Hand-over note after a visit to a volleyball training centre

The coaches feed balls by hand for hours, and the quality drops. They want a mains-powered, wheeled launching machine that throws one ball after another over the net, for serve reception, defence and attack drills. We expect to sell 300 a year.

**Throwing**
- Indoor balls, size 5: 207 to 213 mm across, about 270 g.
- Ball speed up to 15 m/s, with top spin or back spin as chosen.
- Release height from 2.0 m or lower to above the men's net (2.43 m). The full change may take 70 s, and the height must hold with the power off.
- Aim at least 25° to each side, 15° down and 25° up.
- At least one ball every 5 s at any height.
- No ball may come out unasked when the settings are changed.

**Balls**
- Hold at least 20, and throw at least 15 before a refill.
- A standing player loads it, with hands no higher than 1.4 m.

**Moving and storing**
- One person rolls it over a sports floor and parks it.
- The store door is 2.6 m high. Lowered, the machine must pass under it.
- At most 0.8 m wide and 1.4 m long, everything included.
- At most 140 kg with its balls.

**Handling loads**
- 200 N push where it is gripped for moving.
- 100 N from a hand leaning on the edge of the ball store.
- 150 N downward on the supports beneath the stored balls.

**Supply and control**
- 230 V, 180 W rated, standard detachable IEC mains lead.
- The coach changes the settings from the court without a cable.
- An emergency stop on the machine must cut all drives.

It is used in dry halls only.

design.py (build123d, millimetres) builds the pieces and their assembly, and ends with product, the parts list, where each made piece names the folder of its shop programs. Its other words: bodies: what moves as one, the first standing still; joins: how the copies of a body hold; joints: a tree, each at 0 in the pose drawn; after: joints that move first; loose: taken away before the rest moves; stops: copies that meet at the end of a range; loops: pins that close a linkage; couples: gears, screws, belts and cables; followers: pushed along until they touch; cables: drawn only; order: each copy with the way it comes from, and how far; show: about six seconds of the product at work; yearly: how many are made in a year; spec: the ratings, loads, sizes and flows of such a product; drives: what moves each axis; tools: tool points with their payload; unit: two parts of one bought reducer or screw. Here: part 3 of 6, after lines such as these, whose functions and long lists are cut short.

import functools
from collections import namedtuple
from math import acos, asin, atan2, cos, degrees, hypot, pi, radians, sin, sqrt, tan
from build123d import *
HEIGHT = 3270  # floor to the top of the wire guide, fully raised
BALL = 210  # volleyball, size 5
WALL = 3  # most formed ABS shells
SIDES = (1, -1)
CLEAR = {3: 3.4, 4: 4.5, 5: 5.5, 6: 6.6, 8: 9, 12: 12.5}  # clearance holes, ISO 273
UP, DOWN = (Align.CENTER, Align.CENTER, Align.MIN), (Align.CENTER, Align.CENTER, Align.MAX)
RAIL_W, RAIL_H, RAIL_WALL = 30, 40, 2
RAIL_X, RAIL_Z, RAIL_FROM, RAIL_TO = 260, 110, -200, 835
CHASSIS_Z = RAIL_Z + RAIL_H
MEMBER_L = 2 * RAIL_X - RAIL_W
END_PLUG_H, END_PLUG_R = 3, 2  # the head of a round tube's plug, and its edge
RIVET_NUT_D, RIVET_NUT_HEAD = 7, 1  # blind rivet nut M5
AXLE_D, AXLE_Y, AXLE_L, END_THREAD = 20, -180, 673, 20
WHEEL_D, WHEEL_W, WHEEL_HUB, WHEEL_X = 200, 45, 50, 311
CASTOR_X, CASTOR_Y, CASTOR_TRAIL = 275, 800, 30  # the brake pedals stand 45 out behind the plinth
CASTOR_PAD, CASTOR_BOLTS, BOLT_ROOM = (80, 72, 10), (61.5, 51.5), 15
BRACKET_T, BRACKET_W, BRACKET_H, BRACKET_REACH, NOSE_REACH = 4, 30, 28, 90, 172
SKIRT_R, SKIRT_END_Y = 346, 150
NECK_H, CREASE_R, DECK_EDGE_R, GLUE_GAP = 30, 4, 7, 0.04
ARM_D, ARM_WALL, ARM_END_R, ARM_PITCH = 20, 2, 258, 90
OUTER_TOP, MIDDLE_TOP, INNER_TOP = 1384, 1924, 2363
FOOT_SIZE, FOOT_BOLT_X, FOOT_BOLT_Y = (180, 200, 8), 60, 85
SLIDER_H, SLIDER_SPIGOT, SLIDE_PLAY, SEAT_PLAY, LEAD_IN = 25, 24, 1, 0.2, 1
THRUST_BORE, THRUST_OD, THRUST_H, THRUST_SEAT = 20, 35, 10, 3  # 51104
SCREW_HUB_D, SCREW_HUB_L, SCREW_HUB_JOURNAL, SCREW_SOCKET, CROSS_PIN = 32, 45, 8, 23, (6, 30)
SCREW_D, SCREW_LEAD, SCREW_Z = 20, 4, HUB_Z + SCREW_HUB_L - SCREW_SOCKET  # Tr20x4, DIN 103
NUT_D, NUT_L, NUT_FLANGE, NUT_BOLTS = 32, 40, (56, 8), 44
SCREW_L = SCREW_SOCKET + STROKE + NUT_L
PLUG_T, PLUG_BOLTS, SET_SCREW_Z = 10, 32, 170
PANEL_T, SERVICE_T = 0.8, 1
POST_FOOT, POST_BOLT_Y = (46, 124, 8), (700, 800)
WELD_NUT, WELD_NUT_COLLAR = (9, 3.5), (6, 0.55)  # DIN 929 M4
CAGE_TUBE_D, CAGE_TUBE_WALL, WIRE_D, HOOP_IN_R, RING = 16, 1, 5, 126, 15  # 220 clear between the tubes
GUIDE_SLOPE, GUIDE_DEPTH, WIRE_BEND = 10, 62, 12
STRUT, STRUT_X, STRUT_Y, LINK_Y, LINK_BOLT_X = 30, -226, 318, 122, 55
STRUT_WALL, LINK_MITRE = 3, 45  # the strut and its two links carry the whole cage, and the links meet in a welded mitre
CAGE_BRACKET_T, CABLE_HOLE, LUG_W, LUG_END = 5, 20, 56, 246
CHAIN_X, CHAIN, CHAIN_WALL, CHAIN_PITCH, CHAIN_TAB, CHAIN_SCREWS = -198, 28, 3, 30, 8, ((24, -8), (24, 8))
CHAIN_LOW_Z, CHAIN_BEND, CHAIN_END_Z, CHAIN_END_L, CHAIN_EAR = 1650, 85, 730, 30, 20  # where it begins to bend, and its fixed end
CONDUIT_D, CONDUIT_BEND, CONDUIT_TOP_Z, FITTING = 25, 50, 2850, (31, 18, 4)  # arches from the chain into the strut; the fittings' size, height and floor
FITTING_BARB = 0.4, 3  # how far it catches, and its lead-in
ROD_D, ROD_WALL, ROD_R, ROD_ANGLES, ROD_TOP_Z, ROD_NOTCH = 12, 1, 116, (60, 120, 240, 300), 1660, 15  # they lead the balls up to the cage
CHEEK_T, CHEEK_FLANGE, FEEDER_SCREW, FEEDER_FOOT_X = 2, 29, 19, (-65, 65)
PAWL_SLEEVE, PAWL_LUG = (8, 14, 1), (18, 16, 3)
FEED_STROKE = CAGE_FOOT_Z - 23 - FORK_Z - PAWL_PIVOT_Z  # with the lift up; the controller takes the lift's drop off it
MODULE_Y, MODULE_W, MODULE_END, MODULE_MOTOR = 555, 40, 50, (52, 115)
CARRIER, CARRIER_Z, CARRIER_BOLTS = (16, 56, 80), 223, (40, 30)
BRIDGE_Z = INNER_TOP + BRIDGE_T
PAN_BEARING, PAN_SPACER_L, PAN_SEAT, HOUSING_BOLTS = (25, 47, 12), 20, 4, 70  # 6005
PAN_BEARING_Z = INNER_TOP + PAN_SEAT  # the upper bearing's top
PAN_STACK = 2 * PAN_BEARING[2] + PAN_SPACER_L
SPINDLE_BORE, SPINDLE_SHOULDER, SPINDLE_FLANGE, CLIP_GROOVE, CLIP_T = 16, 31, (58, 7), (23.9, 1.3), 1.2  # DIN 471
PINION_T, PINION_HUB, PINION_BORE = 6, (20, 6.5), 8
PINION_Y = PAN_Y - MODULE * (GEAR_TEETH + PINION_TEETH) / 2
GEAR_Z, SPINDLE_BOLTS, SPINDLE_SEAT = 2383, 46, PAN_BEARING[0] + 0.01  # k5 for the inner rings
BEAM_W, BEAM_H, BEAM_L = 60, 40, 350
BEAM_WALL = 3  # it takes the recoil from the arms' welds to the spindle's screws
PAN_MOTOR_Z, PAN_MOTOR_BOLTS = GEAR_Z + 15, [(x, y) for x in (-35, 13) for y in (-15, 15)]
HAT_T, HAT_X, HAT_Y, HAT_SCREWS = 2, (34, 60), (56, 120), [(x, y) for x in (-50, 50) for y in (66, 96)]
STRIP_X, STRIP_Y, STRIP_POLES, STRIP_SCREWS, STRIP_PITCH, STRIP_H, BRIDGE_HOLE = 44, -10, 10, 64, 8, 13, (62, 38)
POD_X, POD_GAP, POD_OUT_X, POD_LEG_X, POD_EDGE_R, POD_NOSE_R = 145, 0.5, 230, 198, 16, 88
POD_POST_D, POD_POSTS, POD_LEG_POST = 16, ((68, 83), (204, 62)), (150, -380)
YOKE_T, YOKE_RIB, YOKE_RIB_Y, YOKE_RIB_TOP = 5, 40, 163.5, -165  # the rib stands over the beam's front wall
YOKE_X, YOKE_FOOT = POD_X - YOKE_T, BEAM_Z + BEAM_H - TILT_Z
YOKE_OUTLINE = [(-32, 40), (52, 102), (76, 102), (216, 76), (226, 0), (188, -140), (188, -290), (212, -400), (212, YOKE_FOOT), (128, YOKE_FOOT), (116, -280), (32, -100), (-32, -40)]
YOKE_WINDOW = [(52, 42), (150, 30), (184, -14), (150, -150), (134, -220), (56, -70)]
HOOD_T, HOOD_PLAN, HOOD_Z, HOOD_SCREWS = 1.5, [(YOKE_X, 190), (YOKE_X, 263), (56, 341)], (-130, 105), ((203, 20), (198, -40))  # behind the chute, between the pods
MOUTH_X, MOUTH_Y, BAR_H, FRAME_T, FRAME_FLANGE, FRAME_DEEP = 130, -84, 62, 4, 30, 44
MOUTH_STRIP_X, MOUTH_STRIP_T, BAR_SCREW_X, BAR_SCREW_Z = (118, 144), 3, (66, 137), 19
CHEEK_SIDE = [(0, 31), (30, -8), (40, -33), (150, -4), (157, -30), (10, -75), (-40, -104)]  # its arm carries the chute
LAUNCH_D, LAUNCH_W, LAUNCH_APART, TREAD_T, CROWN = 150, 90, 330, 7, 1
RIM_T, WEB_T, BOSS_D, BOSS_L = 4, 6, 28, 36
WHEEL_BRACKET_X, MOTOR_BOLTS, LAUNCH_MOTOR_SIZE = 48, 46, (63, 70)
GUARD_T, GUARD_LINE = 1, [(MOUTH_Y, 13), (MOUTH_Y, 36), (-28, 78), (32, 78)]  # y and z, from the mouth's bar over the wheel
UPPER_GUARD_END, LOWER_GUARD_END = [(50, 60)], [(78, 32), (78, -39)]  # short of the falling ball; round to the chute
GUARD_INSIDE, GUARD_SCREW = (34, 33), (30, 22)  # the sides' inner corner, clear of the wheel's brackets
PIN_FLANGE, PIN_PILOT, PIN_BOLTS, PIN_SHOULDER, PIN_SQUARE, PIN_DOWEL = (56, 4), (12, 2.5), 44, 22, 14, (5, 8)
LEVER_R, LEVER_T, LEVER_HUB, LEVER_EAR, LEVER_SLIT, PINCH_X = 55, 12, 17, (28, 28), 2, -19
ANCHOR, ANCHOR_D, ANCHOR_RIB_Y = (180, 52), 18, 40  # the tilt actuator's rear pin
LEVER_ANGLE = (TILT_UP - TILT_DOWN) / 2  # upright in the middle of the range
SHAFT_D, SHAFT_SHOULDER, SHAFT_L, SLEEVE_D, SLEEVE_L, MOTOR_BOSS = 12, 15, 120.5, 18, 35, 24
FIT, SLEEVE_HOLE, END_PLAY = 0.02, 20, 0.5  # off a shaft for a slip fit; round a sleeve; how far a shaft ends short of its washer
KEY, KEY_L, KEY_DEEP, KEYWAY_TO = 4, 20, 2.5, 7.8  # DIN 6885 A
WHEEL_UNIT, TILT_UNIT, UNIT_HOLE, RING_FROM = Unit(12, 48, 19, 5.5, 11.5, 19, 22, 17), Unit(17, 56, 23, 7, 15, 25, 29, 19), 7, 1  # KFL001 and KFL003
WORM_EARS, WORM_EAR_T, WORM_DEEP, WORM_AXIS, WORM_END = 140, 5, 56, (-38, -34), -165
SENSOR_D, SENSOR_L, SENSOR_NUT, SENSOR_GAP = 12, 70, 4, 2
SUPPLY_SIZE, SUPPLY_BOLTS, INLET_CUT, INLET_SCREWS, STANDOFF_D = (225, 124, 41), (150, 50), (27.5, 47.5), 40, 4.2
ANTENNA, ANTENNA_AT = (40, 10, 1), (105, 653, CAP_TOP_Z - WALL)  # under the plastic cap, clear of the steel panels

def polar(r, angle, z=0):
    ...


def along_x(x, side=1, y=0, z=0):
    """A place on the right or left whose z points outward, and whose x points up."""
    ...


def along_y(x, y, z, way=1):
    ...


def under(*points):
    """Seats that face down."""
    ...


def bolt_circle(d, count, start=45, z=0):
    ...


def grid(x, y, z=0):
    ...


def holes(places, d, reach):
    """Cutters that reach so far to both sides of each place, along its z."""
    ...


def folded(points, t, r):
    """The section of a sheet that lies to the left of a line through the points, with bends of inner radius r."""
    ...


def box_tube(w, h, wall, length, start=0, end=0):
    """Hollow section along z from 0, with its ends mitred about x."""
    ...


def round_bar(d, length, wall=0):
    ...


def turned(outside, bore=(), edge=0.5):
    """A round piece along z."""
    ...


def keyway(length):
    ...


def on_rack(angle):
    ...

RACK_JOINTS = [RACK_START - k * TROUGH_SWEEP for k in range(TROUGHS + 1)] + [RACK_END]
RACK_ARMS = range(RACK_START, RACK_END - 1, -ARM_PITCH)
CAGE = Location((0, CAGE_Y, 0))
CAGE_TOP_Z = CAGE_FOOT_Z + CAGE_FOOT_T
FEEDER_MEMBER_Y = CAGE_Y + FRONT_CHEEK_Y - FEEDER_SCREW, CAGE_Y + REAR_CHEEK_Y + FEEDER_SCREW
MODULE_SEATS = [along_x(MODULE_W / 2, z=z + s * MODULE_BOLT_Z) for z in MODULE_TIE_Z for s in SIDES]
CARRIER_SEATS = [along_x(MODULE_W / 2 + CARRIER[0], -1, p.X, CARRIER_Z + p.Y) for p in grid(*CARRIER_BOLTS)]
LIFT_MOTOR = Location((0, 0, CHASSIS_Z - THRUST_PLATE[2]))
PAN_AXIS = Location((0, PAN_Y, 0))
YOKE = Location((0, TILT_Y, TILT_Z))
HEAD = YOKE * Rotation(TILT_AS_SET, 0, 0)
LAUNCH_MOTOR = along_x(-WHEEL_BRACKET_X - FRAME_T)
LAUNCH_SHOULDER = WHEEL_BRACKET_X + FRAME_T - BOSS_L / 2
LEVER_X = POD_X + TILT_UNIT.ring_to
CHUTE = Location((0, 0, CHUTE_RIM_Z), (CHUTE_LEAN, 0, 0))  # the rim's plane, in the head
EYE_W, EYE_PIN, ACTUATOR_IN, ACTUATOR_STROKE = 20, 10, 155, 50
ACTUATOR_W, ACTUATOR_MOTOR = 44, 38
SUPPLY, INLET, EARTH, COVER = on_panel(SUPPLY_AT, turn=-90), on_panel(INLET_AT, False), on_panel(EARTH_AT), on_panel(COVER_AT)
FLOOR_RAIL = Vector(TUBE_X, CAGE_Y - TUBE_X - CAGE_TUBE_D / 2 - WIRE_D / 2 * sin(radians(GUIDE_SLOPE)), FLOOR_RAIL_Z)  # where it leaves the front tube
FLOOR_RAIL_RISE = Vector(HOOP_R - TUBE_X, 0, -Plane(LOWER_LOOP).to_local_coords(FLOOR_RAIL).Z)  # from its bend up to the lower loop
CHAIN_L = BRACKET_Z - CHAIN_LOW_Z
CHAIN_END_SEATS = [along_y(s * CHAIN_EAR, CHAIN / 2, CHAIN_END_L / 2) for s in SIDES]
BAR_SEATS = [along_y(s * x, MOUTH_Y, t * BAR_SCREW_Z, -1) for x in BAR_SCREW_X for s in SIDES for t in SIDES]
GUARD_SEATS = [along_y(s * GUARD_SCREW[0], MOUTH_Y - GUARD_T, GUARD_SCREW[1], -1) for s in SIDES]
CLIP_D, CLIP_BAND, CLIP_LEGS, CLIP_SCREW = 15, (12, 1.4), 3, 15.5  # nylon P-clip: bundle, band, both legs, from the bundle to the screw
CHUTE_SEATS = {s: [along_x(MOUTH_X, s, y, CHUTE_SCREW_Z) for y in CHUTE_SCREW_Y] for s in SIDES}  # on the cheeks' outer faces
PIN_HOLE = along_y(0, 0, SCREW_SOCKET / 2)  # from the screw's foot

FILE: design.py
def make_motor_hat():
    top, (wall, foot) = PAN_MOTOR_Z - BRIDGE_Z - HAT_T, HAT_X
    with BuildPart() as hat:
        with BuildSketch(Plane.XZ.offset(-HAT_Y[1])):
            add(folded([(-foot, 0), (-wall, 0), (-wall, top), (wall, top), (wall, 0), (foot, 0)], HAT_T, HAT_T))
        extrude(amount=HAT_Y[1] - HAT_Y[0])
        add(holes(HAT_SCREWS + [(y, PINION_Y + x) for x, y in PAN_MOTOR_BOLTS], CLEAR[4], 2 * top), mode=Mode.SUBTRACT)
        add(holes([(0, PINION_Y)], 14, 2 * top), mode=Mode.SUBTRACT)
    return hat.part


def make_beam():
    wall = lambda side, points: [along_x(BEAM_H / 2, side, p.X, BEAM_L / 2 + p.Y) for p in points]
    with BuildPart() as beam:
        add(box_tube(BEAM_H, BEAM_W, BEAM_WALL, BEAM_L))
        for side, screw, middle in ((-1, CLEAR[6], PAN_BEARING[0]), (1, 11, CABLE_HOLE)):  # the screws' heads pass through the top
            add(holes(wall(side, bolt_circle(SPINDLE_BOLTS, 4)), screw, 4), mode=Mode.SUBTRACT)
            add(holes(wall(side, [Vector()]), middle, 4), mode=Mode.SUBTRACT)
    return beam.part


def make_yoke_arm():  # under the pod
    with BuildPart() as arm:
        with BuildSketch(Plane.YZ) as outline:
            Polygon(*YOKE_OUTLINE[::-1], align=None)
            fillet([v for v in outline.vertices() if v.Y > YOKE_FOOT + 1], 10)
            with BuildSketch(mode=Mode.SUBTRACT) as window:
                Polygon(*YOKE_WINDOW[::-1], align=None)
                fillet(window.vertices(), 10)
            with Locations((-POD_NOSE_R / 2, 0)):  # the head's pin slides in from the front
                SlotCenterToCenter(POD_NOSE_R, PIN_SHOULDER + 2, mode=Mode.SUBTRACT)
            with GridLocations(0, TILT_UNIT.bolts, 1, 2):
                Circle(6 / 2, mode=Mode.SUBTRACT)
            with Locations(*HOOD_SCREWS):
                Circle(4 / 2, mode=Mode.SUBTRACT)
            with Locations(*POD_POSTS, POD_LEG_POST):
                Circle(CLEAR[4] / 2, mode=Mode.SUBTRACT)
        extrude(amount=YOKE_T)
    return arm.part


def make_yoke_rib():
    with BuildPart() as rib:
        with BuildSketch(Plane.XZ):
            Polygon((0, 0), (YOKE_RIB, 0), (YOKE_RIB, YOKE_T), (YOKE_T, YOKE_RIB_TOP - YOKE_FOOT), (0, YOKE_RIB_TOP - YOKE_FOOT), align=None)
        extrude(amount=YOKE_T / 2, both=True)
    return rib.part


def make_anchor_post():
    length = LEVER_X + LEVER_T - POD_X
    with BuildPart() as anchor:
        add(round_bar(ANCHOR_D, length))
        add(holes([(0, 0, length)], 8, 18), mode=Mode.SUBTRACT)
    return anchor.part


def make_anchor_rib():  # takes the recoil from the post into the arm
    length, high = ANCHOR[0] - ANCHOR_D / 2 - ANCHOR_RIB_Y, LEVER_X - POD_X - 1
    with BuildPart() as rib:
        with BuildSketch():
            Polygon((0, -length), (YOKE_T, -length), (high, -length / 2), (high, 0), (0, 0), align=None)
        extrude(amount=YOKE_T / 2, both=True)
    return rib.part


def make_hood():
    """Keeps a falling ball over the chute at every aim"""
    with BuildPart() as hood:
        with BuildSketch(Plane.XY.offset(HOOD_Z[0])):
            add(folded(HOOD_PLAN + [(-x, y) for x, y in HOOD_PLAN[::-1]], HOOD_T, 2 * HOOD_T))
        extrude(amount=HOOD_Z[1] - HOOD_Z[0])
        for spots, d in ((HOOD_SCREWS, CLEAR[4]), (POD_POSTS[1:], 11)):
            add(holes([along_x(YOKE_X, s, *p) for s in SIDES for p in spots], d, 4), mode=Mode.SUBTRACT)
    return hood.part


# ---------------------------------------------------------------- head

DOWEL_SPOTS = bolt_circle(PIN_BOLTS, 2, 0)


def make_head_cheek(side=1):
    """A side of the mouth, behind its strip."""
    front, low, pin = MOUTH_Y + FRAME_T + MOUTH_STRIP_T, -LAUNCH_APART - BAR_H / 2, along_x(MOUTH_X, side)
    with BuildPart() as cheek:
        with BuildSketch(Plane.YZ.offset(side * (MOUTH_X - FRAME_T / 2))):
            Polygon(*CHEEK_SIDE[::-1], (front, BAR_H / 2), (front, low), (MOUTH_Y + FRAME_DEEP, low), align=None)
            Circle(BAR_H / 2)
        extrude(amount=FRAME_T / 2, both=True)
        add(holes([CHUTE * p for p in CHUTE_SEATS[side]], CLEAR[5], 5), mode=Mode.SUBTRACT)
        add(holes([pin], PIN_PILOT[0], 5), mode=Mode.SUBTRACT)
        add(holes([pin * Location(p) for p in bolt_circle(PIN_BOLTS, 4) + DOWEL_SPOTS * (side > 0)], 5, 5), mode=Mode.SUBTRACT)
    return cheek.part


def make_mouth_strip():
    width = MOUTH_STRIP_X[1] - MOUTH_STRIP_X[0]
    with BuildPart() as strip:
        with BuildSketch():
            RectangleRounded(width, LAUNCH_APART + BAR_H, 2)
            with Locations(*[(BAR_SCREW_X[1] - sum(MOUTH_STRIP_X) / 2, s * LAUNCH_APART / 2) for s in SIDES]), GridLocations(0, 2 * BAR_SCREW_Z, 1, 2):
                Circle(4 / 2, mode=Mode.SUBTRACT)
        extrude(amount=MOUTH_STRIP_T / 2, both=True)
    return strip.part


def make_right_cheek():
    return make_head_cheek(1)


def make_left_cheek():
    return make_head_cheek(-1)


def make_mouth_bar():
    with BuildPart() as bar:
        with BuildSketch(Plane.XZ.offset(-MOUTH_Y)):
            RectangleRounded(2 * MOUTH_STRIP_X[1], BAR_H, 2)
        extrude(amount=-FRAME_T)
        add(holes(BAR_SEATS, CLEAR[4], 5), mode=Mode.SUBTRACT)
        add(holes(GUARD_SEATS, 4, 6), mode=Mode.SUBTRACT)
    return bar.part


def wheel_bracket(side):
    """Hangs behind a bar, beside the wheel."""
    front = MOUTH_Y + FRAME_T
    line = [(side * WHEEL_BRACKET_X, BAR_H), (side * WHEEL_BRACKET_X, front), (side * (WHEEL_BRACKET_X + FRAME_FLANGE), front)]
    with BuildPart() as bracket:
        with BuildSketch():
            add(folded(line[::side], FRAME_T, FRAME_T))
        extrude(amount=BAR_H / 2, both=True)
        with BuildSketch(Plane.YZ):
            Rectangle(-MOUTH_Y, BAR_H, align=(Align.MAX, Align.CENTER))
            Circle(BAR_H / 2)
        extrude(amount=MOUTH_X, both=True, mode=Mode.INTERSECT)
        add(holes(BAR_SEATS, 4, 8), mode=Mode.SUBTRACT)
    return bracket.part


def make_motor_bracket():
    with BuildPart() as bracket:
        add(wheel_bracket(-1))
        add(holes([LAUNCH_MOTOR], MOTOR_BOSS + SEAT_PLAY, 5), mode=Mode.SUBTRACT)
        add(holes([LAUNCH_MOTOR * Location(p) for p in bolt_circle(MOTOR_BOLTS, 4)], CLEAR[5], 5), mode=Mode.SUBTRACT)
    return bracket.part


def make_bearing_bracket():
    with BuildPart() as bracket:
        add(wheel_bracket(1))
        add(holes([along_x(WHEEL_BRACKET_X)], SLEEVE_HOLE, 5), mode=Mode.SUBTRACT)
        add(holes([along_x(WHEEL_BRACKET_X, z=s * WHEEL_UNIT.bolts / 2) for s in SIDES], CLEAR[5], 5), mode=Mode.SUBTRACT)
    return bracket.part


def wheel_guard(end):
    """A folded sheet over a wheel, from the front of its bar to that end."""
    with BuildPart() as guard:
        with BuildSketch(Plane.YZ):
            add(folded(GUARD_LINE + end, GUARD_T, 2 * GUARD_T))
        extrude(amount=WHEEL_BRACKET_X, both=True)
        add(holes(GUARD_SEATS, CLEAR[4], 5), mode=Mode.SUBTRACT)
    return guard.part


def guard_side(end):
    """Welded on the folded sheet's edge, half its thickness back."""
    grow = 1 + GUARD_T / 2 / GUARD_LINE[-1][1]
    edge = [(y * grow, z * grow) for y, z in GUARD_LINE[1:] + end]
    with BuildPart() as side:
        with BuildSketch(Plane.YZ):
            Polygon(GUARD_INSIDE, (GUARD_INSIDE[0], end[-1][1]), *edge[::-1], align=None)
        extrude(amount=GUARD_T / 2, both=True)
    return side.part


def make_upper_guard():
    return wheel_guard(UPPER_GUARD_END)


def make_lower_guard():
    return wheel_guard(LOWER_GUARD_END)


def make_upper_guard_side():
    return guard_side(UPPER_GUARD_END)


def make_lower_guard_side():
    return guard_side(LOWER_GUARD_END)


HUB_D = LAUNCH_D - 2 * TREAD_T
HUB_BLANK = [(HUB_D, -LAUNCH_W / 2, LAUNCH_W / 2)], [(SHAFT_D, -LAUNCH_W / 2, LAUNCH_W / 2)]


def make_wheel_hub():
    with BuildPart() as hub:
        add(turned(*HUB_BLANK))
        with BuildSketch(Plane.XZ):  # hollow from both sides, down to the web
            for s in SIDES:
                Polygon(*[(r, s * z) for r, z in ((0, BOSS_L / 2), (BOSS_D / 2, BOSS_L / 2), (BOSS_D / 2, WEB_T / 2), (HUB_D / 2 - RIM_T, WEB_T / 2), (HUB_D / 2 - RIM_T, LAUNCH_W), (0, LAUNCH_W))][::s], align=None)
        revolve(axis=Axis.Z, mode=Mode.SUBTRACT)
        add(keyway(BOSS_L), mode=Mode.SUBTRACT)
    return hub.part


def make_wheel_tread():
    """A pressed rubber tyre, slightly crowned, bonded on the blasted and primed hub between its chamfers."""
    half, r, bore = LAUNCH_W / 2 - 0.5, LAUNCH_D / 2, HUB_D / 2 + GLUE_GAP
    with BuildPart() as tread:
        with BuildSketch(Plane.XZ) as section:
            Polygon((bore, -half), (r - CROWN, -half), (r, 0), (r - CROWN, half), (bore, half), align=None)
            fillet(section.vertices().group_by(Axis.X)[1], 3)
        revolve(axis=Axis.Z)
    return tread.part


def pin_steps(length):
    """From the cheek's face: a pilot, the flange, a shoulder for the bearing's inner ring, and the journal."""
    shoulder = POD_X + RING_FROM - MOUTH_X
    return [(PIN_PILOT[0] - FIT, -PIN_PILOT[1], 0), (PIN_FLANGE[0], 0, PIN_FLANGE[1]), (PIN_SHOULDER, PIN_FLANGE[1], shoulder), (TILT_UNIT.bore - FIT, shoulder, length)]


IDLE_PIN_L = LEVER_X - MOUTH_X - END_PLAY


def tilt_pin(length):
    with BuildPart() as pin:
        add(turned(pin_steps(length)))
        add(holes(bolt_circle(PIN_BOLTS, 4), CLEAR[5], PIN_FLANGE[1]), mode=Mode.SUBTRACT)
        add(holes([(0, 0, length)], 8, END_THREAD), mode=Mode.SUBTRACT)
    return pin.part


def make_idle_pin():
    return tilt_pin(IDLE_PIN_L)


def make_drive_pin():
    with BuildPart() as pin:
        add(tilt_pin(IDLE_PIN_L + LEVER_T))
        with BuildSketch(Plane.XY.offset(IDLE_PIN_L)):  # a square for the lever
            Circle(PIN_SHOULDER / 2)
            Rectangle(PIN_SQUARE - FIT, PIN_SQUARE - FIT, mode=Mode.SUBTRACT)
        extrude(amount=LEVER_T, mode=Mode.SUBTRACT)
        add(holes(DOWEL_SPOTS, PIN_DOWEL[0], PIN_FLANGE[1]), mode=Mode.SUBTRACT)
    return pin.part


PINCH_SEAT = along_y(PINCH_X, LEVER_EAR[1] / 2, LEVER_T / 2)


def lever_blank():
    """Slit through to its hole, so that a screw across the ears shuts it on the pin's square."""
    with BuildPart() as blank:
        with BuildSketch():
            Circle(LEVER_HUB)
            with Locations(polar(LEVER_R, LEVER_ANGLE)):
                Circle(EYE_PIN)
            make_hull()
            RectangleRounded(*LEVER_EAR, 2, align=(Align.MAX, Align.CENTER))
            Circle(PIN_SQUARE / 2 - 0.5, mode=Mode.SUBTRACT)
            Rectangle(LEVER_EAR[0], LEVER_SLIT, align=(Align.MAX, Align.CENTER), mode=Mode.SUBTRACT)
        extrude(amount=LEVER_T)
    return blank.part


def make_tilt_lever():
    with BuildPart() as lever:
        add(lever_blank())
        Box(PIN_SQUARE, PIN_SQUARE, LEVER_T, align=UP, mode=Mode.SUBTRACT)
        add(holes([polar(LEVER_R, LEVER_ANGLE)], 8, LEVER_T), mode=Mode.SUBTRACT)
        add(holes([PINCH_SEAT], CLEAR[6], LEVER_EAR[1] / 2) + holes([PINCH_SEAT], 6, LEVER_EAR[1]), mode=Mode.SUBTRACT)
    return lever.part


# ---------------------------------------------------------------- bought units

def make_road_wheel():
    with BuildPart() as wheel:
        Cylinder(WHEEL_D / 2, WHEEL_W)
        fillet(wheel.edges().filter_by(GeomType.CIRCLE), 12)
        Cylinder(WHEEL_D / 2 - 24, WHEEL_W, mode=Mode.SUBTRACT)
        Cylinder(WHEEL_D / 2 - 23, 4)  # the web
        with PolarLocations(WHEEL_D / 4 - 2, 10):
            Box(WHEEL_D / 2 - 40, 7, WHEEL_W - 8)
        Cylinder(22, WHEEL_HUB)
        Hole((AXLE_D + SEAT_PLAY) / 2)
    return wheel.part


CASTOR_D, CASTOR_W, CASTOR_H, CASTOR_T, CASTOR_HUB, CASTOR_PIN = 75, 25, 100, 2.5, 32, 8
CASTOR_PLATE, CASTOR_RACE, CASTOR_RACE_H = (77, 67), 50, 9
CASTOR_AXLE = Location((-CASTOR_TRAIL, 0, CASTOR_D / 2 - CASTOR_H), (90, 0, 0))
CASTOR_RIVET = Vector(-CASTOR_TRAIL - 0.2 * CASTOR_D, 0.99 * CASTOR_D - CASTOR_H + 6)  # the pedal's, as x and z


def make_castor_plate():
    floor = 2 * CASTOR_T + CASTOR_RACE_H
    with BuildPart() as plate:
        Box(*CASTOR_PLATE, CASTOR_T, align=DOWN)
        fillet(plate.edges().filter_by(Axis.Z), 2.5 * CASTOR_T)
        with GridLocations(*CASTOR_BOLTS, 2, 2):
            Hole(8.2 / 2)
        with Locations((0, 0, -CASTOR_T)):  # upper ball race
            Cone(0.36 * CASTOR_RACE, 0.46 * CASTOR_RACE, 0.45 * CASTOR_RACE_H, rotation=(180, 0, 0), align=UP)
        with Locations((0, 0, -floor / 2 - 0.2)):  # king pin, riveted under the fork
            Cylinder(CASTOR_PIN / 2 + 1, floor + 0.4 - CASTOR_T)
        with Locations((0, 0, -floor - 0.2)):
            Cone(0.8 * CASTOR_PIN + 1, 0.6 * CASTOR_PIN, 0.3 * CASTOR_PIN, rotation=(180, 0, 0), align=UP)
        Cylinder(0.8 * CASTOR_PIN, CASTOR_T, mode=Mode.SUBTRACT)
    return plate.part


def make_castor_fork():
    top, axle, width = -CASTOR_T - CASTOR_RACE_H, CASTOR_AXLE.position.Z, CASTOR_HUB + 2 * CASTOR_T
    with BuildPart() as fork:
        with BuildSketch(Plane.YZ), Locations((0, top - CASTOR_H)):  # bent sheet: a crown and two legs
            RectangleRounded(width, 2 * CASTOR_H, 2.5 * CASTOR_T)
            RectangleRounded(CASTOR_HUB, 2 * CASTOR_H - 2 * CASTOR_T, 1.5 * CASTOR_T, mode=Mode.SUBTRACT)
        extrude(amount=2 * CASTOR_D, both=True)
        with BuildSketch(Plane.XZ):
            with Locations((-CASTOR_TRAIL, axle)):
                Circle(1.3 * CASTOR_PIN)
            with Locations((0, top - CASTOR_RACE_H / 2)):
                Rectangle(CASTOR_RACE, CASTOR_RACE_H)
            with Locations(CASTOR_RIVET):
                Circle(5)
            make_hull()
        extrude(amount=CASTOR_D, both=True, mode=Mode.INTERSECT)
        with Locations((-CASTOR_RACE / 2 - CASTOR_D, 0, top)):  # the crown is open above the pedal
            Box(2 * CASTOR_D, CASTOR_HUB, 6 * CASTOR_T, mode=Mode.SUBTRACT)
        with Locations((0, 0, top)):  # lower ball race
            Cone(CASTOR_RACE / 2, 0.46 * CASTOR_RACE, 0.5 * CASTOR_RACE_H, align=UP)
            Cylinder(CASTOR_PIN / 2 + 1.1, 3 * CASTOR_RACE_H, mode=Mode.SUBTRACT)
        with Locations(CASTOR_AXLE):
            Cylinder(CASTOR_PIN / 2, width + 1.6 * CASTOR_PIN)
        for s in SIDES:  # bolt head and nut
            with BuildSketch(Plane(along_y(-CASTOR_TRAIL, s * width / 2, axle, s))):
                RegularPolygon(0.8 * CASTOR_PIN, 6, major_radius=False)
            extrude(amount=0.65 * CASTOR_PIN)
        with Locations(along_y(CASTOR_RIVET.X, 0, CASTOR_RIVET.Y)):
            Cylinder(2.5, width + 2)
    return fork.part

def make_castor_wheel():
    with BuildPart() as wheel:
        with Locations(CASTOR_AXLE):
            Cylinder(CASTOR_D / 2, CASTOR_W)
        fillet(wheel.edges().filter_by(GeomType.CIRCLE), 0.16 * CASTOR_W)
        with Locations(CASTOR_AXLE):
            with Locations(*[(0, 0, s * CASTOR_W / 2) for s in SIDES]):
                Cylinder(0.38 * CASTOR_D, 0.06 * CASTOR_W, mode=Mode.SUBTRACT)
                Cylinder(0.33 * CASTOR_D, 0.6 * CASTOR_W, mode=Mode.SUBTRACT)
            Cylinder(0.9 * CASTOR_PIN + 2, CASTOR_HUB - 0.4)
            Cylinder(CASTOR_PIN / 2 + 0.1, 2 * CASTOR_HUB, mode=Mode.SUBTRACT)
    return wheel.part


def make_castor_pedal():
    knee, tip = CASTOR_RIVET - Vector(0.18 * CASTOR_D, 2), (-CASTOR_TRAIL - CASTOR_D / 2 - 22.7, CASTOR_RIVET.Y - 0.1 * CASTOR_D)
    with BuildPart() as pedal:
        for end, r in ((CASTOR_RIVET, 4), (tip, 1.3)):
            with BuildSketch(Plane.XZ):
                with Locations(end):
                    Circle(r)
                with Locations(knee):
                    Circle(1.3)
                make_hull()
            extrude(amount=CASTOR_HUB / 2 - 0.4, both=True)
        add(holes([along_y(CASTOR_RIVET.X, 0, CASTOR_RIVET.Y)], 5.2, CASTOR_HUB), mode=Mode.SUBTRACT)
    return pedal.part


def make_lift_motor():
    with BuildPart() as motor:
        with BuildSketch():
            SlotCenterToCenter(WORM_EARS, 20)
            with GridLocations(WORM_EARS, 0, 2, 1):
                Circle(CLEAR[5] / 2, mode=Mode.SUBTRACT)
        extrude(amount=-WORM_EAR_T)
        Cylinder(35, WORM_DEEP, align=DOWN)
        Cylinder(MOTOR_BOSS / 2, 3, align=UP)
        for d, start, end in ((30, 25, -45), (56, -45, WORM_END + 15), (40, WORM_END + 15, WORM_END)):  # worm, motor, Hall encoder
            with Locations(along_x(end, 1, *WORM_AXIS)):
                Cylinder(d / 2, start - end, align=UP)
        add(holes([(0, 0, 0)], SHAFT_SHOULDER + 0.1, WORM_DEEP - 6), mode=Mode.SUBTRACT)
    return motor.part


def make_lift_shaft():
    end = SET_SCREW_Z + 5 - LIFT_MOTOR.position.Z
    with BuildPart() as shaft:
        add(turned([(SHAFT_SHOULDER, 6.1 - WORM_DEEP, 4), (SHAFT_D - FIT, 4, end)]))
        with Locations((SHAFT_D - 1, 0, end)):
            Box(SHAFT_D, SHAFT_D, 14, align=DOWN, mode=Mode.SUBTRACT)
    return shaft.part


KEY_SEAT = Location(Plane((SHAFT_D / 2 - KEY_DEEP, 0, LAUNCH_SHOULDER + BOSS_L / 2), x_dir=(0, 0, 1), z_dir=(1, 0, 0)))


def make_feeder_rail():  # a slotted profile with a pulley head at each end, and the motor on the lower one
    low, (d, length) = CARRIER_Z - CARRIER[2] / 2, MODULE_MOTOR
    high = low + CARRIER[2] + FEED_STROKE
    with BuildPart() as rail:
        with BuildSketch(Plane.XY.offset(low)):
            RectangleRounded(MODULE_W, MODULE_W, 3)
        extrude(amount=high - low)
        with Locations(*[(MODULE_W / 2, 0, z) for z in (low - MODULE_END, high)]):
            Box(MODULE_W + 10, MODULE_W, MODULE_END, align=(Align.MAX, Align.CENTER, Align.MIN))
        with Locations(along_y(0, -MODULE_W / 2, low - MODULE_END / 2, -1)):
            Cylinder(d / 2, length, align=UP)
        add(holes(MODULE_SEATS, 6, 10), mode=Mode.SUBTRACT)  # slot nuts
    return rail.part


def make_feeder_slider():
    with BuildPart() as carrier:
        with Locations((-MODULE_W / 2 - CARRIER[0], 0, CARRIER_Z)):
            Box(CARRIER[0] + MODULE_W / 2, *CARRIER[1:], align=(Align.MIN, Align.CENTER, Align.CENTER))
        Box(MODULE_W + SEAT_PLAY, MODULE_W + SEAT_PLAY, HEIGHT, mode=Mode.SUBTRACT)
        add(holes(CARRIER_SEATS, 5, 10), mode=Mode.SUBTRACT)
    return carrier.part


def make_launch_shaft():
    with BuildPart() as shaft:
        add(turned([(SHAFT_SHOULDER, 6.1 - LAUNCH_MOTOR_SIZE[1], LAUNCH_SHOULDER), (SHAFT_D - FIT, LAUNCH_SHOULDER, SHAFT_L)]))
        with BuildSketch(Plane(KEY_SEAT)):
            SlotOverall(KEY_L, KEY)
        extrude(amount=KEY, mode=Mode.SUBTRACT)
        add(holes([(0, 0, SHAFT_L)], 5, 14), mode=Mode.SUBTRACT)
    return shaft.part


def make_launch_motor():
    d, length = LAUNCH_MOTOR_SIZE
    with BuildPart() as motor:
        add(turned([(d, -length, 0), (MOTOR_BOSS, 0, 2.5)], edge=1))
        add(holes([(0, 0, 0)], SHAFT_SHOULDER + 0.1, length - 6), mode=Mode.SUBTRACT)
        add(holes(bolt_circle(MOTOR_BOLTS, 4), 5, 9), mode=Mode.SUBTRACT)
    return motor.part


def make_key():
    with BuildPart() as key:
        with BuildSketch():
            SlotOverall(KEY_L, KEY)
        extrude(amount=KEY)
    return key.part


def unit_seats(unit, z):
    return [(s * unit.bolts / 2, 0, z) for s in SIDES]


def unit_housing(unit):
    with BuildPart() as housing:
        with BuildSketch():
            Circle(unit.half)
            with Locations(*unit_seats(unit, 0)):
                Circle(UNIT_HOLE)
            make_hull()
            with Locations(*unit_seats(unit, 0)):
                Circle(UNIT_HOLE / 2, mode=Mode.SUBTRACT)  # the play in these lines it up with the shaft
        extrude(amount=unit.flange)
        Cylinder(unit.half - 1.5, unit.high, align=UP)
        Hole((unit.ring + 0.1) / 2)
        with Locations((0, 0, 6)):  # the race
            Cylinder((unit.race + 0.1) / 2, 4.1, mode=Mode.SUBTRACT)
    return housing.part


def unit_ring(unit):
    return turned([(unit.ring, RING_FROM, 4), (unit.race, 4, 8), (unit.ring, 8, unit.ring_to)], [(unit.bore, RING_FROM, unit.ring_to)], 0.3)


def make_flange_bearing():
    return unit_housing(WHEEL_UNIT)


def make_bearing_ring():
    return unit_ring(WHEEL_UNIT)


def make_tilt_bearing():
    return unit_housing(TILT_UNIT)


def make_tilt_ring():
    return unit_ring(TILT_UNIT)


THRUST_BALL, THRUST_BALLS, THRUST_R = 5.556, 13, (THRUST_BORE + THRUST_OD) / 4


def thrust_ring(bore, outside):
    with BuildPart() as ring:
        add(round_bar(outside, (THRUST_H - 0.55 * THRUST_BALL) / 2, (outside - bore) / 2))
        fillet(ring.edges().filter_by(GeomType.CIRCLE).group_by(Axis.Z)[0], 0.3)
        with Locations((0, 0, THRUST_H / 2 + 0.02 * THRUST_BALL - 0.02)):
            Torus(THRUST_R, 0.52 * THRUST_BALL, mode=Mode.SUBTRACT)
    return ring.part


def make_thrust_race():
    return thrust_ring(THRUST_BORE + 1, THRUST_OD)


def make_thrust_washer():
    return thrust_ring(THRUST_BORE, THRUST_OD - 0.2)


def make_thrust_balls():
    with BuildPart() as balls:
        Cylinder(THRUST_R + 0.58 * THRUST_BALL, 0.35 * THRUST_BALL)  # the cage
        Cylinder(THRUST_R - 0.58 * THRUST_BALL, THRUST_H, mode=Mode.SUBTRACT)
        with PolarLocations(THRUST_R, THRUST_BALLS):
            Sphere(THRUST_BALL / 2)
    return balls.part


def make_central_screw():  # its thread isn't drawn
    with BuildPart() as screw:
        add(turned([(SCREW_D, 0, SCREW_L)]))
        add(holes([PIN_HOLE], CROSS_PIN[0], SCREW_D), mode=Mode.SUBTRACT)
        add(holes([(0, 0, SCREW_L)], 8, END_THREAD), mode=Mode.SUBTRACT)
    return screw.part


def make_upper_nut():
    flange, t = NUT_FLANGE
    with BuildPart() as nut:
        add(turned([(flange, -t, 0), (NUT_D, 0, NUT_L - t)], [(SCREW_D + 0.1, -t, NUT_L - t)], 0.3))
        add(holes(bolt_circle(NUT_BOLTS, 4), CLEAR[6], t), mode=Mode.SUBTRACT)
    return nut.part


def make_pan_motor():
    with BuildPart() as motor:
        with BuildSketch(), Locations((-11, 0)):
            RectangleRounded(58, 40, 3)
        extrude(amount=-33)
        Cylinder(13 / 2, 1, align=UP)
        with Locations(along_x(40, -1, 0, -16.5)):
            Cylinder(31.5 / 2, 62, align=UP)  # the motor, with a Hall encoder on its end
        add(holes([(0, 0, 0)], PINION_BORE + 0.1, 30), mode=Mode.SUBTRACT)
        add(holes(PAN_MOTOR_BOLTS, 4, 7), mode=Mode.SUBTRACT)
    return motor.part


def make_pan_shaft():
    end = PAN_MOTOR_Z - GEAR_Z
    with BuildPart() as shaft:
        add(turned([(PINION_BORE - FIT, -29.9, end)]))
        with Locations((PINION_BORE - 1, 0, end)):
            Box(PINION_BORE, PINION_BORE, 12, align=DOWN, mode=Mode.SUBTRACT)
    return shaft.part


def eye(d):
    with BuildPart() as part:
        Cylinder(d / 2, EYE_W - 0.2, rotation=(90, 0, 0))
    return part.part


def make_tilt_actuator():  # drawn about its rear pin
    with BuildPart() as case:
        add(eye(20))
        Box(20, EYE_W - 0.2, 12, align=UP)
        with BuildSketch(Plane.XY.offset(12)), Locations((-ACTUATOR_MOTOR / 2, 0)):  # gearbox
            SlotCenterToCenter(ACTUATOR_MOTOR, ACTUATOR_W)
        extrude(amount=26)
        with Locations((0, 0, 38)):
            Cylinder(33 / 2, ACTUATOR_IN - 56, align=UP)
            with Locations((-ACTUATOR_MOTOR, 0)):
                Cylinder(ACTUATOR_MOTOR / 2, 70, align=UP)
        with Locations((0, 0, 40)):
            Cylinder(19.7 / 2, ACTUATOR_IN, align=UP, mode=Mode.SUBTRACT)
        add(holes([along_y(0, 0, 0)], EYE_PIN + 0.1, EYE_W), mode=Mode.SUBTRACT)
    return case.part


def make_tilt_rod():  # drawn about its pin
    with BuildPart() as rod:
        add(eye(21))
        Cylinder(19.6 / 2, ACTUATOR_IN - 40, align=DOWN)
        add(holes([along_y(0, 0, 0)], EYE_PIN + 0.1, EYE_W), mode=Mode.SUBTRACT)
    return rod.part


def chain_links(length):
    with BuildPart() as links:
        with BuildSketch():
            RectangleRounded(CHAIN, CHAIN, 1)
            Rectangle(CHAIN - 2 * CHAIN_WALL, CHAIN - 2 * CHAIN_WALL, mode=Mode.SUBTRACT)
        extrude(amount=length)
    return links.part


def make_cable_chain():
    """The moving end and the links that never bend; those that run through the loop are drawn among the cables"""
    with BuildPart() as chain:
        add(chain_links(CHAIN_L))
        with Locations(along_y(0, 0, CHAIN_L / 2)), GridLocations(0, CHAIN_PITCH, 1, int(CHAIN_L / CHAIN_PITCH) - 1):
            Box(CHAIN - 4 * CHAIN_WALL, CHAIN_PITCH / 2, 2 * CHAIN, mode=Mode.SUBTRACT)
        with Locations((CHAIN / 2, 0, CHAIN_L)):
            Box(17, CHAIN - 2, CHAIN_TAB, align=(Align.MIN, Align.CENTER, Align.MAX))
        add(holes([(x, y, CHAIN_L) for x, y in CHAIN_SCREWS], 4, CHAIN_TAB), mode=Mode.SUBTRACT)
    return chain.part


def make_chain_end():
    with BuildPart() as end:
        add(chain_links(CHAIN_END_L))
        with Locations(*CHAIN_END_SEATS):
            Box(2 * CHAIN_EAR - CHAIN + 2, CHAIN_END_L / 2, CHAIN_TAB, align=DOWN)
        add(holes(CHAIN_END_SEATS, 4, CHAIN_TAB), mode=Mode.SUBTRACT)
    return end.part


def make_conduit_fitting():
    """Its slit shank snaps behind the bracket."""
    (d, high, floor), (catch, lead) = FITTING, FITTING_BARB
    shank, back = CABLE_HOLE - 2 * SEAT_PLAY, -CAGE_BRACKET_T - SEAT_PLAY
    with BuildPart() as fitting:
        add(turned([(shank, back, 0), (d, 0, high)], [(17, back, floor), (CONDUIT_D + 0.4, floor, high)], 0.1))
        with BuildSketch(Plane.XZ):
            Polygon((17 / 2, back), (CABLE_HOLE / 2 + catch, back), (shank / 2 - catch, back - lead), (17 / 2, back - lead), align=None)
        revolve(axis=Axis.Z)
        with PolarLocations(0, 3, angular_range=180):
            Box(d, 2, lead - back, align=DOWN, mode=Mode.SUBTRACT)
    return fitting.part


def make_beam_plug():
    with BuildPart() as plug:
        with BuildSketch():
            RectangleRounded(BEAM_H, BEAM_W, 2 * BEAM_WALL)
        extrude(amount=5)
        fillet(plug.faces().sort_by(Axis.Z)[-1].edges(), 2)
        with BuildSketch():
            RectangleRounded(BEAM_H - 2 * BEAM_WALL, BEAM_W - 2 * BEAM_WALL, BEAM_WALL)
            RectangleRounded(BEAM_H - 4 * BEAM_WALL, BEAM_W - 4 * BEAM_WALL, 1, mode=Mode.SUBTRACT)
        extrude(amount=-17)
    return plug.part


def end_plug(d, wall):
    with BuildPart() as plug:
        Cylinder(d / 2, END_PLUG_H, align=UP)
        fillet(plug.edges().group_by(Axis.Z)[-1], END_PLUG_R)
        add(round_bar(d - 2 * wall, 10, 1.5).moved(Location((0, 0, -10))))
    return plug.part


def make_arm_plug():
    return end_plug(ARM_D, ARM_WALL)


def make_cage_plug():
    return end_plug(CAGE_TUBE_D, CAGE_TUBE_WALL)


def make_rod_plug():
    return end_plug(ROD_D, ROD_WALL)


def make_grommet():  # its small lip is pushed through the beam's wall
    return turned([(CABLE_HOLE + 2, -BEAM_WALL - 2, -BEAM_WALL), (CABLE_HOLE, -BEAM_WALL, 0), (CABLE_HOLE + 5, 0, 2)], [(15, -BEAM_WALL - 2, 2)])


def make_cable_bush():
    return turned([(CABLE_HOLE, -CAGE_BRACKET_T, 0), (CABLE_HOLE + 3, 0, 1.5)], [(18, -CAGE_BRACKET_T, 1.5)], 0.3)


def make_strut_plug():
    with BuildPart() as plug:
        with BuildSketch():
            RectangleRounded(STRUT, STRUT, 2 * STRUT_WALL)
        extrude(amount=3)
        with BuildSketch():
            RectangleRounded(STRUT - 2 * STRUT_WALL, STRUT - 2 * STRUT_WALL, STRUT_WALL)
        extrude(amount=-12)
        Hole(18 / 2)
    return plug.part


def make_cable_clip():  # drawn closed, with the cable over its origin
    width, t = CLIP_BAND
    r, bend, leg = (CLIP_D + t) / 2, 1 + t / 2, CLIP_LEGS - t / 2  # to the middle of the band
    fall = degrees(asin((r + t / 2 - leg - bend) / (r + bend)))
    knee, end = polar(r + bend, fall).X, CLIP_SCREW + width / 2
    with BuildPart() as clip:
        with BuildLine(Plane.XZ) as path:
            Line((end, t / 2), (0, t / 2))
            CenterArc((0, r + t / 2), r, -90, -270 - fall)
            CenterArc((knee, leg + bend), bend, 180 - fall, 90 + fall)
            Line((knee, leg), (end, leg))
        with BuildSketch(Plane((end, 0, t / 2), x_dir=(0, 1, 0), z_dir=(-1, 0, 0))):
            Rectangle(width, t)
        sweep(path=path.line)
        add(holes([(CLIP_SCREW, 0, 0)], 5.3, 3 * t), mode=Mode.SUBTRACT)
        fillet(clip.edges().filter_by(Axis.Z).group_by(Axis.X)[-1], 0.4 * width)
    return clip.part


def make_rivet_nut():  # swollen in its hole, without the fold behind the wall
    return turned([(RIVET_NUT_D, -12, 0), (10, 0, RIVET_NUT_HEAD)], [(5, -12, -6.5), (5.6, -6.5, RIVET_NUT_HEAD)], 0.1)


def make_weld_nut():
    (flats, high), (collar, deep) = WELD_NUT, WELD_NUT_COLLAR
    with BuildPart() as nut:
        with BuildSketch():
            RegularPolygon(flats / 2, 6, major_radius=False)
        extrude(amount=high)
        Cylinder(collar / 2, deep, align=DOWN)
        add(holes([(0, 0, 0)], 4, 2 * high), mode=Mode.SUBTRACT)
    return nut.part


def make_antenna():
    with BuildPart() as antenna:
        Box(*ANTENNA, align=DOWN)
    return antenna.part


def make_sensor():
    return turned([(SENSOR_D, -SENSOR_L, 0)])


def make_terminal_strip():
    with BuildPart() as strip:
        Box(STRIP_POLES * STRIP_PITCH - 3, 5, 2.5, align=UP)
        with GridLocations(STRIP_PITCH, 0, STRIP_POLES, 1):
            Box(7, 16.5, 6.4, align=UP)
            with GridLocations(0, 8.4, 1, 2):
                Cylinder(3, STRIP_H, align=UP)
            with Locations(along_y(0, 0, 3.4)):
                Cylinder(1.4, 17, mode=Mode.SUBTRACT)
        with GridLocations(STRIP_SCREWS, 0, 2, 1):
            Cylinder(2.7 / 2, 30, mode=Mode.SUBTRACT)
            with Locations((0, 0, 6.4)):
                Cylinder(2.6, 10, align=UP, mode=Mode.SUBTRACT)
    return strip.part


SUPPLY_POLES, SUPPLY_PITCH, SUPPLY_STEP, SUPPLY_FAN = 9, 9.5, 17, 60
SUPPLY_EDGE = SUPPLY_SIZE[0] / 2 - SUPPLY_STEP  # the cover ends here, the terminals begin
SUPPLY_ROW = SUPPLY_POLES * SUPPLY_PITCH


def supply_terminal(k):
    """The top of a terminal's screw: L, N, earth, three minus and three plus."""
    return Vector(SUPPLY_EDGE + SUPPLY_STEP / 2, 3 - SUPPLY_SIZE[1] / 2 + (k + 0.5) * SUPPLY_PITCH, SUPPLY_SIZE[2] - 10.5)


def make_power_supply():
    length, width, height = SUPPLY_SIZE
    with BuildPart() as supply:
        with Locations((-SUPPLY_STEP / 2, 0)):
            Box(length - SUPPLY_STEP, width, height, align=UP)
        Box(length, width, 1.5, align=UP)
        with Locations((supply_terminal(4).X - 1, supply_terminal(4).Y)):
            Box(SUPPLY_STEP - 2, SUPPLY_ROW + 1.5, height - 13, align=UP)
            with GridLocations(0, SUPPLY_PITCH, 1, SUPPLY_POLES + 1):
                Box(SUPPLY_STEP - 2, 1.5, height - 5, align=UP)
        with Locations(*map(supply_terminal, range(SUPPLY_POLES))):
            Cylinder(0.35 * SUPPLY_PITCH, 2.5, align=DOWN)
            Box(0.6 * SUPPLY_PITCH, 1, 1.6, mode=Mode.SUBTRACT)
        with Locations(along_x(SUPPLY_EDGE, 1, width / 2 - 5, height / 2)):
            Cylinder(2.5, 4, align=UP)  # trims the output voltage
        with Locations((26.5, 0, height)), GridLocations(8, 8, 14, 12):
            Cylinder(2.5, 2, mode=Mode.SUBTRACT)
        with BuildSketch(Plane.XY.offset(height)), Locations(((SUPPLY_FAN - length) / 2 + 8, 0)):  # the fan's grille
            for r in (1, 0.78, 0.56):
                Circle(r * SUPPLY_FAN / 2)
                Circle(r * SUPPLY_FAN / 2 - 4, mode=Mode.SUBTRACT)
            Rectangle(SUPPLY_FAN, 3, mode=Mode.SUBTRACT)
            Rectangle(3, SUPPLY_FAN, mode=Mode.SUBTRACT)
        extrude(amount=-1, mode=Mode.SUBTRACT)
        add(holes(grid(*SUPPLY_BOLTS), 4, 4), mode=Mode.SUBTRACT)
    return supply.part


def make_terminal_cover():
    with BuildPart() as cover:
        with Locations((SUPPLY_SIZE[0] / 2, supply_terminal(4).Y, SUPPLY_SIZE[2] - 0.5)):
            for length, height in ((SUPPLY_STEP - 0.3, 1.2), (1.2, 7)):
                Box(length, SUPPLY_ROW + 1.5, height, align=(Align.MAX, Align.CENTER, Align.MAX))
    return cover.part


INLET_T, INLET_DEEP, INLET_TAB, INLET_SOCKET_Y, INLET_SWITCH_Y = 3, 24, 8, -13.5, 14
INLET_PINS = [(-7, INLET_SOCKET_Y - 2), (7, INLET_SOCKET_Y - 2), (0, INLET_SOCKET_Y + 2)]  # L, N, earth
INLET_SWITCH_TABS = [(x, INLET_SWITCH_Y + y) for y in (3.5, -3.5) for x in (-4, 4)]  # L and N out, then in


def make_mains_inlet():  # IEC 60320 C14
    with BuildPart() as inlet:
        with BuildSketch():
            RectangleRounded(31, INLET_CUT[1] + 4, 2)
            with GridLocations(INLET_SCREWS, 0, 2, 1):
                Circle(5)
            make_hull()
        extrude(amount=INLET_T)
        with BuildSketch():
            RectangleRounded(INLET_CUT[0] - 0.4, INLET_CUT[1] - 0.4, 2.3)
        extrude(amount=-INLET_DEEP)
        with BuildSketch(Plane.XY.offset(INLET_T)), Locations((0, INLET_SOCKET_Y)):
            Polygon((-12.3, -8.3), (12.3, -8.3), (12.3, 3.3), (7.3, 8.3), (-7.3, 8.3), (-12.3, 3.3), align=None)
        extrude(amount=-16.5, mode=Mode.SUBTRACT)
        with Locations(*[(x, y, INLET_T - 17) for x, y in INLET_PINS]):
            Box(2, 4, 15.5, align=UP)
        with Locations(*[(x, y, -INLET_DEEP) for x, y in INLET_PINS + INLET_SWITCH_TABS]):
            Box(0.8, 4.8, 2 * INLET_TAB)
        with Locations((0, INLET_SWITCH_Y, INLET_T)):
            Box(19.2, 13, 18, mode=Mode.SUBTRACT)  # the rocker's well
        with Locations((0, 0, INLET_T)), GridLocations(INLET_SCREWS, 0, 2, 1):
            CounterSinkHole(CLEAR[3] / 2, 3.2)
        with BuildSketch(Plane.XY.offset(INLET_T)), Locations((0, 0.3)):  # the fuse's drawer
            Rectangle(24, 8)
            Rectangle(23, 7, mode=Mode.SUBTRACT)
            with Locations((0, -3)):
                Rectangle(7, 2)
        extrude(amount=-1.5, mode=Mode.SUBTRACT)
    return inlet.part


def make_mains_rocker():
    with BuildPart() as rocker:
        with BuildSketch(Plane.XZ):
            Polygon((-8.8, 3.2), (0, 1.8), (8.8, 3.2), (8.2, -3), (-8.2, -3), align=None)
        extrude(amount=6.3, both=True)
    return rocker.part


STOP_D, STOP_RING, STOP_HEAD, STOP_RISE, STOP_NECK, STOP_DEEP, STOP_BLOCK = 22, (29.5, 11), (40, 19), 39, 13, 47, (10, 38)
STOP_NUT = 29, 6, 2  # across, high, and the panel that it is drawn for


def make_stop_body():
    with BuildPart() as body:
        Cylinder(STOP_RING[0] / 2, STOP_RING[1], align=UP)
        fillet(body.edges().group_by(Axis.Z)[-1], 1.2)
        Cylinder(STOP_D / 2, STOP_NECK, align=DOWN)
        add(holes([(0, 0, STOP_RING[1])], 0.82 * STOP_D + 0.3, 6), mode=Mode.SUBTRACT)  # the head's stem slides here
    return body.part


def make_stop_head():
    d, height = STOP_HEAD
    with BuildPart() as head:
        with Locations((0, 0, STOP_RISE)):
            Cylinder(d / 2, height, align=DOWN)
        fillet(head.edges().group_by(Axis.Z)[-1], height / 2)
        fillet(head.edges().group_by(Axis.Z)[0], 1.5)
        with Locations((0, 0, STOP_RING[1] - 0.8)):
            Cylinder(0.41 * STOP_D, STOP_RISE - STOP_RING[1] - 2, align=UP)
        with BuildSketch(Plane.XY.offset(STOP_RISE)):  # arrows that show the way to turn
            for a in (0, 120, 240):
                SlotArc(CenterArc((0, 0), 0.19 * d, a, 60), 0.035 * d)
                with Locations(Location(polar(0.19 * d, a), (0, 0, a + 30))):
                    RegularPolygon(0.07 * d, 3)
        extrude(amount=-0.7, mode=Mode.SUBTRACT)
    return head.part


def make_stop_nut():
    with BuildPart() as ring:
        with BuildSketch(Plane.XY.offset(-STOP_NUT[2])):
            Circle(STOP_NUT[0] / 2)
            Circle(STOP_D / 2, mode=Mode.SUBTRACT)
            with PolarLocations(STOP_NUT[0] / 2, 12):
                Circle(0.05 * STOP_NUT[0], mode=Mode.SUBTRACT)
        extrude(amount=-STOP_NUT[1])
    return ring.part


def make_stop_contacts():
    width, length = STOP_BLOCK
    with BuildPart() as contacts:
        with Locations((0, 0, -STOP_NECK)):
            Box(STOP_RING[0], STOP_RING[0], 6, align=DOWN)
        fillet(contacts.edges().filter_by(Axis.Z), 2)
        with Locations((0, 0, -STOP_DEEP)):
            with GridLocations(width, 0, 2, 1):
                Box(width - 0.3, length, STOP_DEEP - STOP_NECK - 6, align=UP)
            with Locations(*grid(width, length, 8)):
                Box(4.5, 12, 4.5, mode=Mode.SUBTRACT)  # the wires go in at the blocks' ends
            with Locations(*grid(width, length - 10)):
                Cylinder(3.25, 6, mode=Mode.SUBTRACT)
            with Locations(*grid(width, length - 10, 1)):  # terminal screws
                Cylinder(2.75, 2.4, align=UP)
                Box(5.5, 1, 1.6, mode=Mode.SUBTRACT)
    return contacts.part


TAG_W, TAG_T, TAG_END, TAG_TUBE, TAG_BARREL = 8, 1.6, 14, 4.2, 7


def make_ring_terminal():
    mouth = lambda x: Plane.YZ.offset(x).shift_origin((x, 0, TAG_TUBE / 2))
    with BuildPart() as lug:
        with BuildSketch():
            Circle(TAG_W / 2)
            with Locations((TAG_W / 4, 0)):
                Rectangle(TAG_W / 2 + 0.2, TAG_W)
            Circle(4.3 / 2, mode=Mode.SUBTRACT)
        extrude(amount=TAG_T)
        with BuildSketch(Plane.YZ.offset(TAG_W / 2)), Locations((0, TAG_T / 2)):  # the flat palm opens into the tube
            RectangleRounded(TAG_W, TAG_T, 0.2 * TAG_T)
        with BuildSketch(mouth(TAG_END - TAG_BARREL)):
            RectangleRounded(TAG_TUBE, TAG_TUBE, TAG_TUBE / 2 - 0.02)
        loft()
        for d, mode in ((TAG_TUBE, Mode.ADD), (2.6, Mode.SUBTRACT)):
            with BuildSketch(mouth(TAG_END)):
                Circle(d / 2)
            extrude(amount=-TAG_BARREL, mode=mode)
        add(holes([(TAG_END - TAG_BARREL + 1.3, 0, TAG_TUBE)], 1.6, TAG_TUBE / 2), mode=Mode.SUBTRACT)
    return lug.part


def make_volleyball():
    with BuildPart() as ball:
        Sphere(BALL / 2)
        Sphere(BALL / 2 - 2, mode=Mode.SUBTRACT)
    return ball.part


# ---------------------------------------------------------------- standard parts

HEX_KEY = {2.5: 2, 3: 2, 4: 2.5, 5: 3, 6: 4, 8: 5}
BUTTON_HEAD = {3: (5.7, 1.65), 4: (7.6, 2.2), 5: (9.5, 2.75), 6: (10.5, 3.3), 8: (14, 4.4)}  # ISO 7380
CAP_HEAD = {2.5: 4.5, 4: 7, 5: 8.5, 6: 10, 8: 13}  # ISO 4762


def headed(profile, d, length, key):
    """A screw whose head has that profile from the rim up, with a socket for the key."""
    top = profile[-1][1]
    with BuildPart() as screw:
        with BuildSketch(Plane.XZ):
            Polygon((0, -length), (d / 2 - 0.4, -length), (d / 2, 0.4 - length), (d / 2, profile[0][1]), *profile, (0, top), align=None)
        revolve(axis=Axis.Z)
        with BuildSketch(Plane.XY.offset(top)):
            RegularPolygon(key / 2, 6, major_radius=False)
        extrude(amount=-0.35 * d, mode=Mode.SUBTRACT)
    return screw.part


@functools.cache
def button_screw(d, length):
    head, high = BUTTON_HEAD[d]
    return headed([(head / 2, 0), (head / 2, 0.2 * high), (0.4 * head, 0.65 * high), (0.22 * head, high)], d, length, HEX_KEY[d])


@functools.cache
def cap_screw(d, length):
    return headed([(CAP_HEAD[d] / 2, 0), (CAP_HEAD[d] / 2, 0.9 * d), (CAP_HEAD[d] / 2 - 0.1 * d, d)], d, length, 0.75 * d)


@functools.cache
def sunk_screw(d, length):
    return headed([(d / 2 + 0.01, -0.62 * d), (1.12 * d, 0)], d, length, HEX_KEY[d])


@functools.cache
def tapping_screw(length):
    return headed([(4, 0), (4, 2), (2.6, 3.5)], 4.2, length, 2.5)


def set_screw(d, length):
    return headed([(d / 2 - 0.3, 0)], d, length, d / 2)


def make_shoulder_screw():  # ISO 7379; stands on the face that its shoulder bears on
    with BuildPart() as screw:
        add(turned([(8, -13, -3.1), (6.19, -3.1, 0), (EYE_PIN, 0, EYE_W), (16, EYE_W, EYE_W + 7)], edge=0.2))
        with BuildSketch(Plane.XY.offset(EYE_W + 7)):
            RegularPolygon(5 / 2, 6, major_radius=False)
        extrude(amount=-4.2, mode=Mode.SUBTRACT)
    return screw.part


@functools.cache
def nut(d, flats, height):
    with BuildPart() as part:
        with BuildSketch():
            RegularPolygon(flats / 2, 6, major_radius=False)
            Circle(d / 2, mode=Mode.SUBTRACT)
        extrude(amount=height)
    return part.part


def dowel(d, length):
    return turned([(d, 0, length)], edge=d / 10)


def washer(bore, d, t):
    return round_bar(d, t, (d - bore) / 2)


def make_inner_ring():
    return round_bar(32, PAN_BEARING[2], (32 - PAN_BEARING[0]) / 2)


def make_outer_ring():
    return turned([(PAN_BEARING[1], 0, PAN_BEARING[2])], [(32.5, 0, PAN_BEARING[2])], 0.3)


def make_circlip():
    with BuildPart() as clip:
        with BuildSketch():
            with Locations((0, 0.6)):
                Circle(CLIP_GROOVE[0] / 2 + 2.4)
            with Locations((0, -CLIP_GROOVE[0] / 2)):
                Rectangle(12.2, 7)
            Circle(CLIP_GROOVE[0] / 2, mode=Mode.SUBTRACT)
            Rectangle(4.2, CLIP_GROOVE[0], align=(Align.CENTER, Align.MAX), mode=Mode.SUBTRACT)
        extrude(amount=CLIP_T)
    return clip.part


# ---------------------------------------------------------------- where each copy lies

def each(bases, *places):
    return [base * (p if isinstance(p, Location) else Location(p)) for base in bases for p in places]


def behind(fixing, gap):
    """A bracket's place inside a shell."""
    point, angle = fixing
    return Location(point - polar(WALL + gap, angle), (0, 0, angle))


def floor_rail(side):
    rise = degrees(atan2(FLOOR_RAIL_RISE.Z, side * FLOOR_RAIL_RISE.X))
    return Location((side * FLOOR_RAIL.X, FLOOR_RAIL.Y, FLOOR_RAIL.Z), (GUIDE_SLOPE, 0, 0)) * Rotation(0, -rise, 0)


HERE, OVER = Location(), Rotation(180, 0, 0)
AXLE_Z, SAG = WHEEL_D / 2, BRACKET_W ** 2 / 8 / SKIRT_R
CASTORS = [Location((s * CASTOR_X, CASTOR_Y, CASTOR_H), (0, 0, -90)) for s in SIDES]
AXLE_ENDS = [along_x(AXLE_L / 2, s, AXLE_Y, AXLE_Z) for s in SIDES]
RACK, ARMS = [on_rack(a) for a in RACK_JOINTS], [on_rack(a) for a in RACK_ARMS]
TILT_ENDS = [HEAD * along_x(LEVER_X + LEVER_T), HEAD * along_x(LEVER_X, -1)]
PINS = [HEAD * along_x(MOUTH_X, s) for s in SIDES]
POSTS = [YOKE * along_x(POD_X, s, *p) for s in SIDES for p in (*POD_POSTS, POD_LEG_POST)]
PAN_BEARINGS = [PAN_AXIS * Location((0, 0, PAN_BEARING_Z - drop)) for drop in (PAN_BEARING[2], PAN_STACK)]
PINION = Location((0, PINION_Y, GEAR_Z))
CAGE_FLOOR = CAGE * Location((0, 0, CAGE_TOP_Z))
CHAIN_FOOT = CAGE * Location((CHAIN_X, 0, CHAIN_LOW_Z))
PAWL_SIDE = PAWL_SLEEVE[1] / 2 + PAWL_LUG[2]
SUPPLY_SEATS = each([SUPPLY], *under(*grid(*SUPPLY_BOLTS, -SERVICE_T)))
LUG_PAIR = [(0, s * (PAWL_SIDE - PAWL_LUG[2] / 2), 0) for s in SIDES]
FOOT_BOLTS = grid(2 * FOOT_BOLT_X, 2 * FOOT_BOLT_Y, RAIL_Z) + [Vector(s * RAIL_X, y, RAIL_Z) for s in SIDES for y in POST_BOLT_Y]
LINK_BOLTS = [(s * LINK_BOLT_X, LINK_Y, INNER_TOP - STRUT) for s in SIDES]
FEEDER_FEET = [Location((x, y, CHASSIS_Z)) for x in FEEDER_FOOT_X for y in FEEDER_MEMBER_Y]

AT = {
    "Rail": [along_y(s * RAIL_X, RAIL_FROM, RAIL_Z + RAIL_H / 2) for s in SIDES],
    "Column member": [along_x(-MEMBER_L / 2, 1, s * FOOT_BOLT_Y, RAIL_Z + RAIL_H / 2) for s in SIDES],
    "Feeder member": [along_x(-MEMBER_L / 2, 1, y, RAIL_Z + RAIL_H / 2) for y in FEEDER_MEMBER_Y],
    "Crush sleeve": [Location(p) for p in FOOT_BOLTS],
    "Rivet nut": FEEDER_FEET,
    "Axle": [along_x(-AXLE_L / 2, 1, AXLE_Y, AXLE_Z)],
    "Castor pad": [Location((s * CASTOR_X, CASTOR_Y, CASTOR_H), (0, 0, -90 * s)) for s in SIDES],
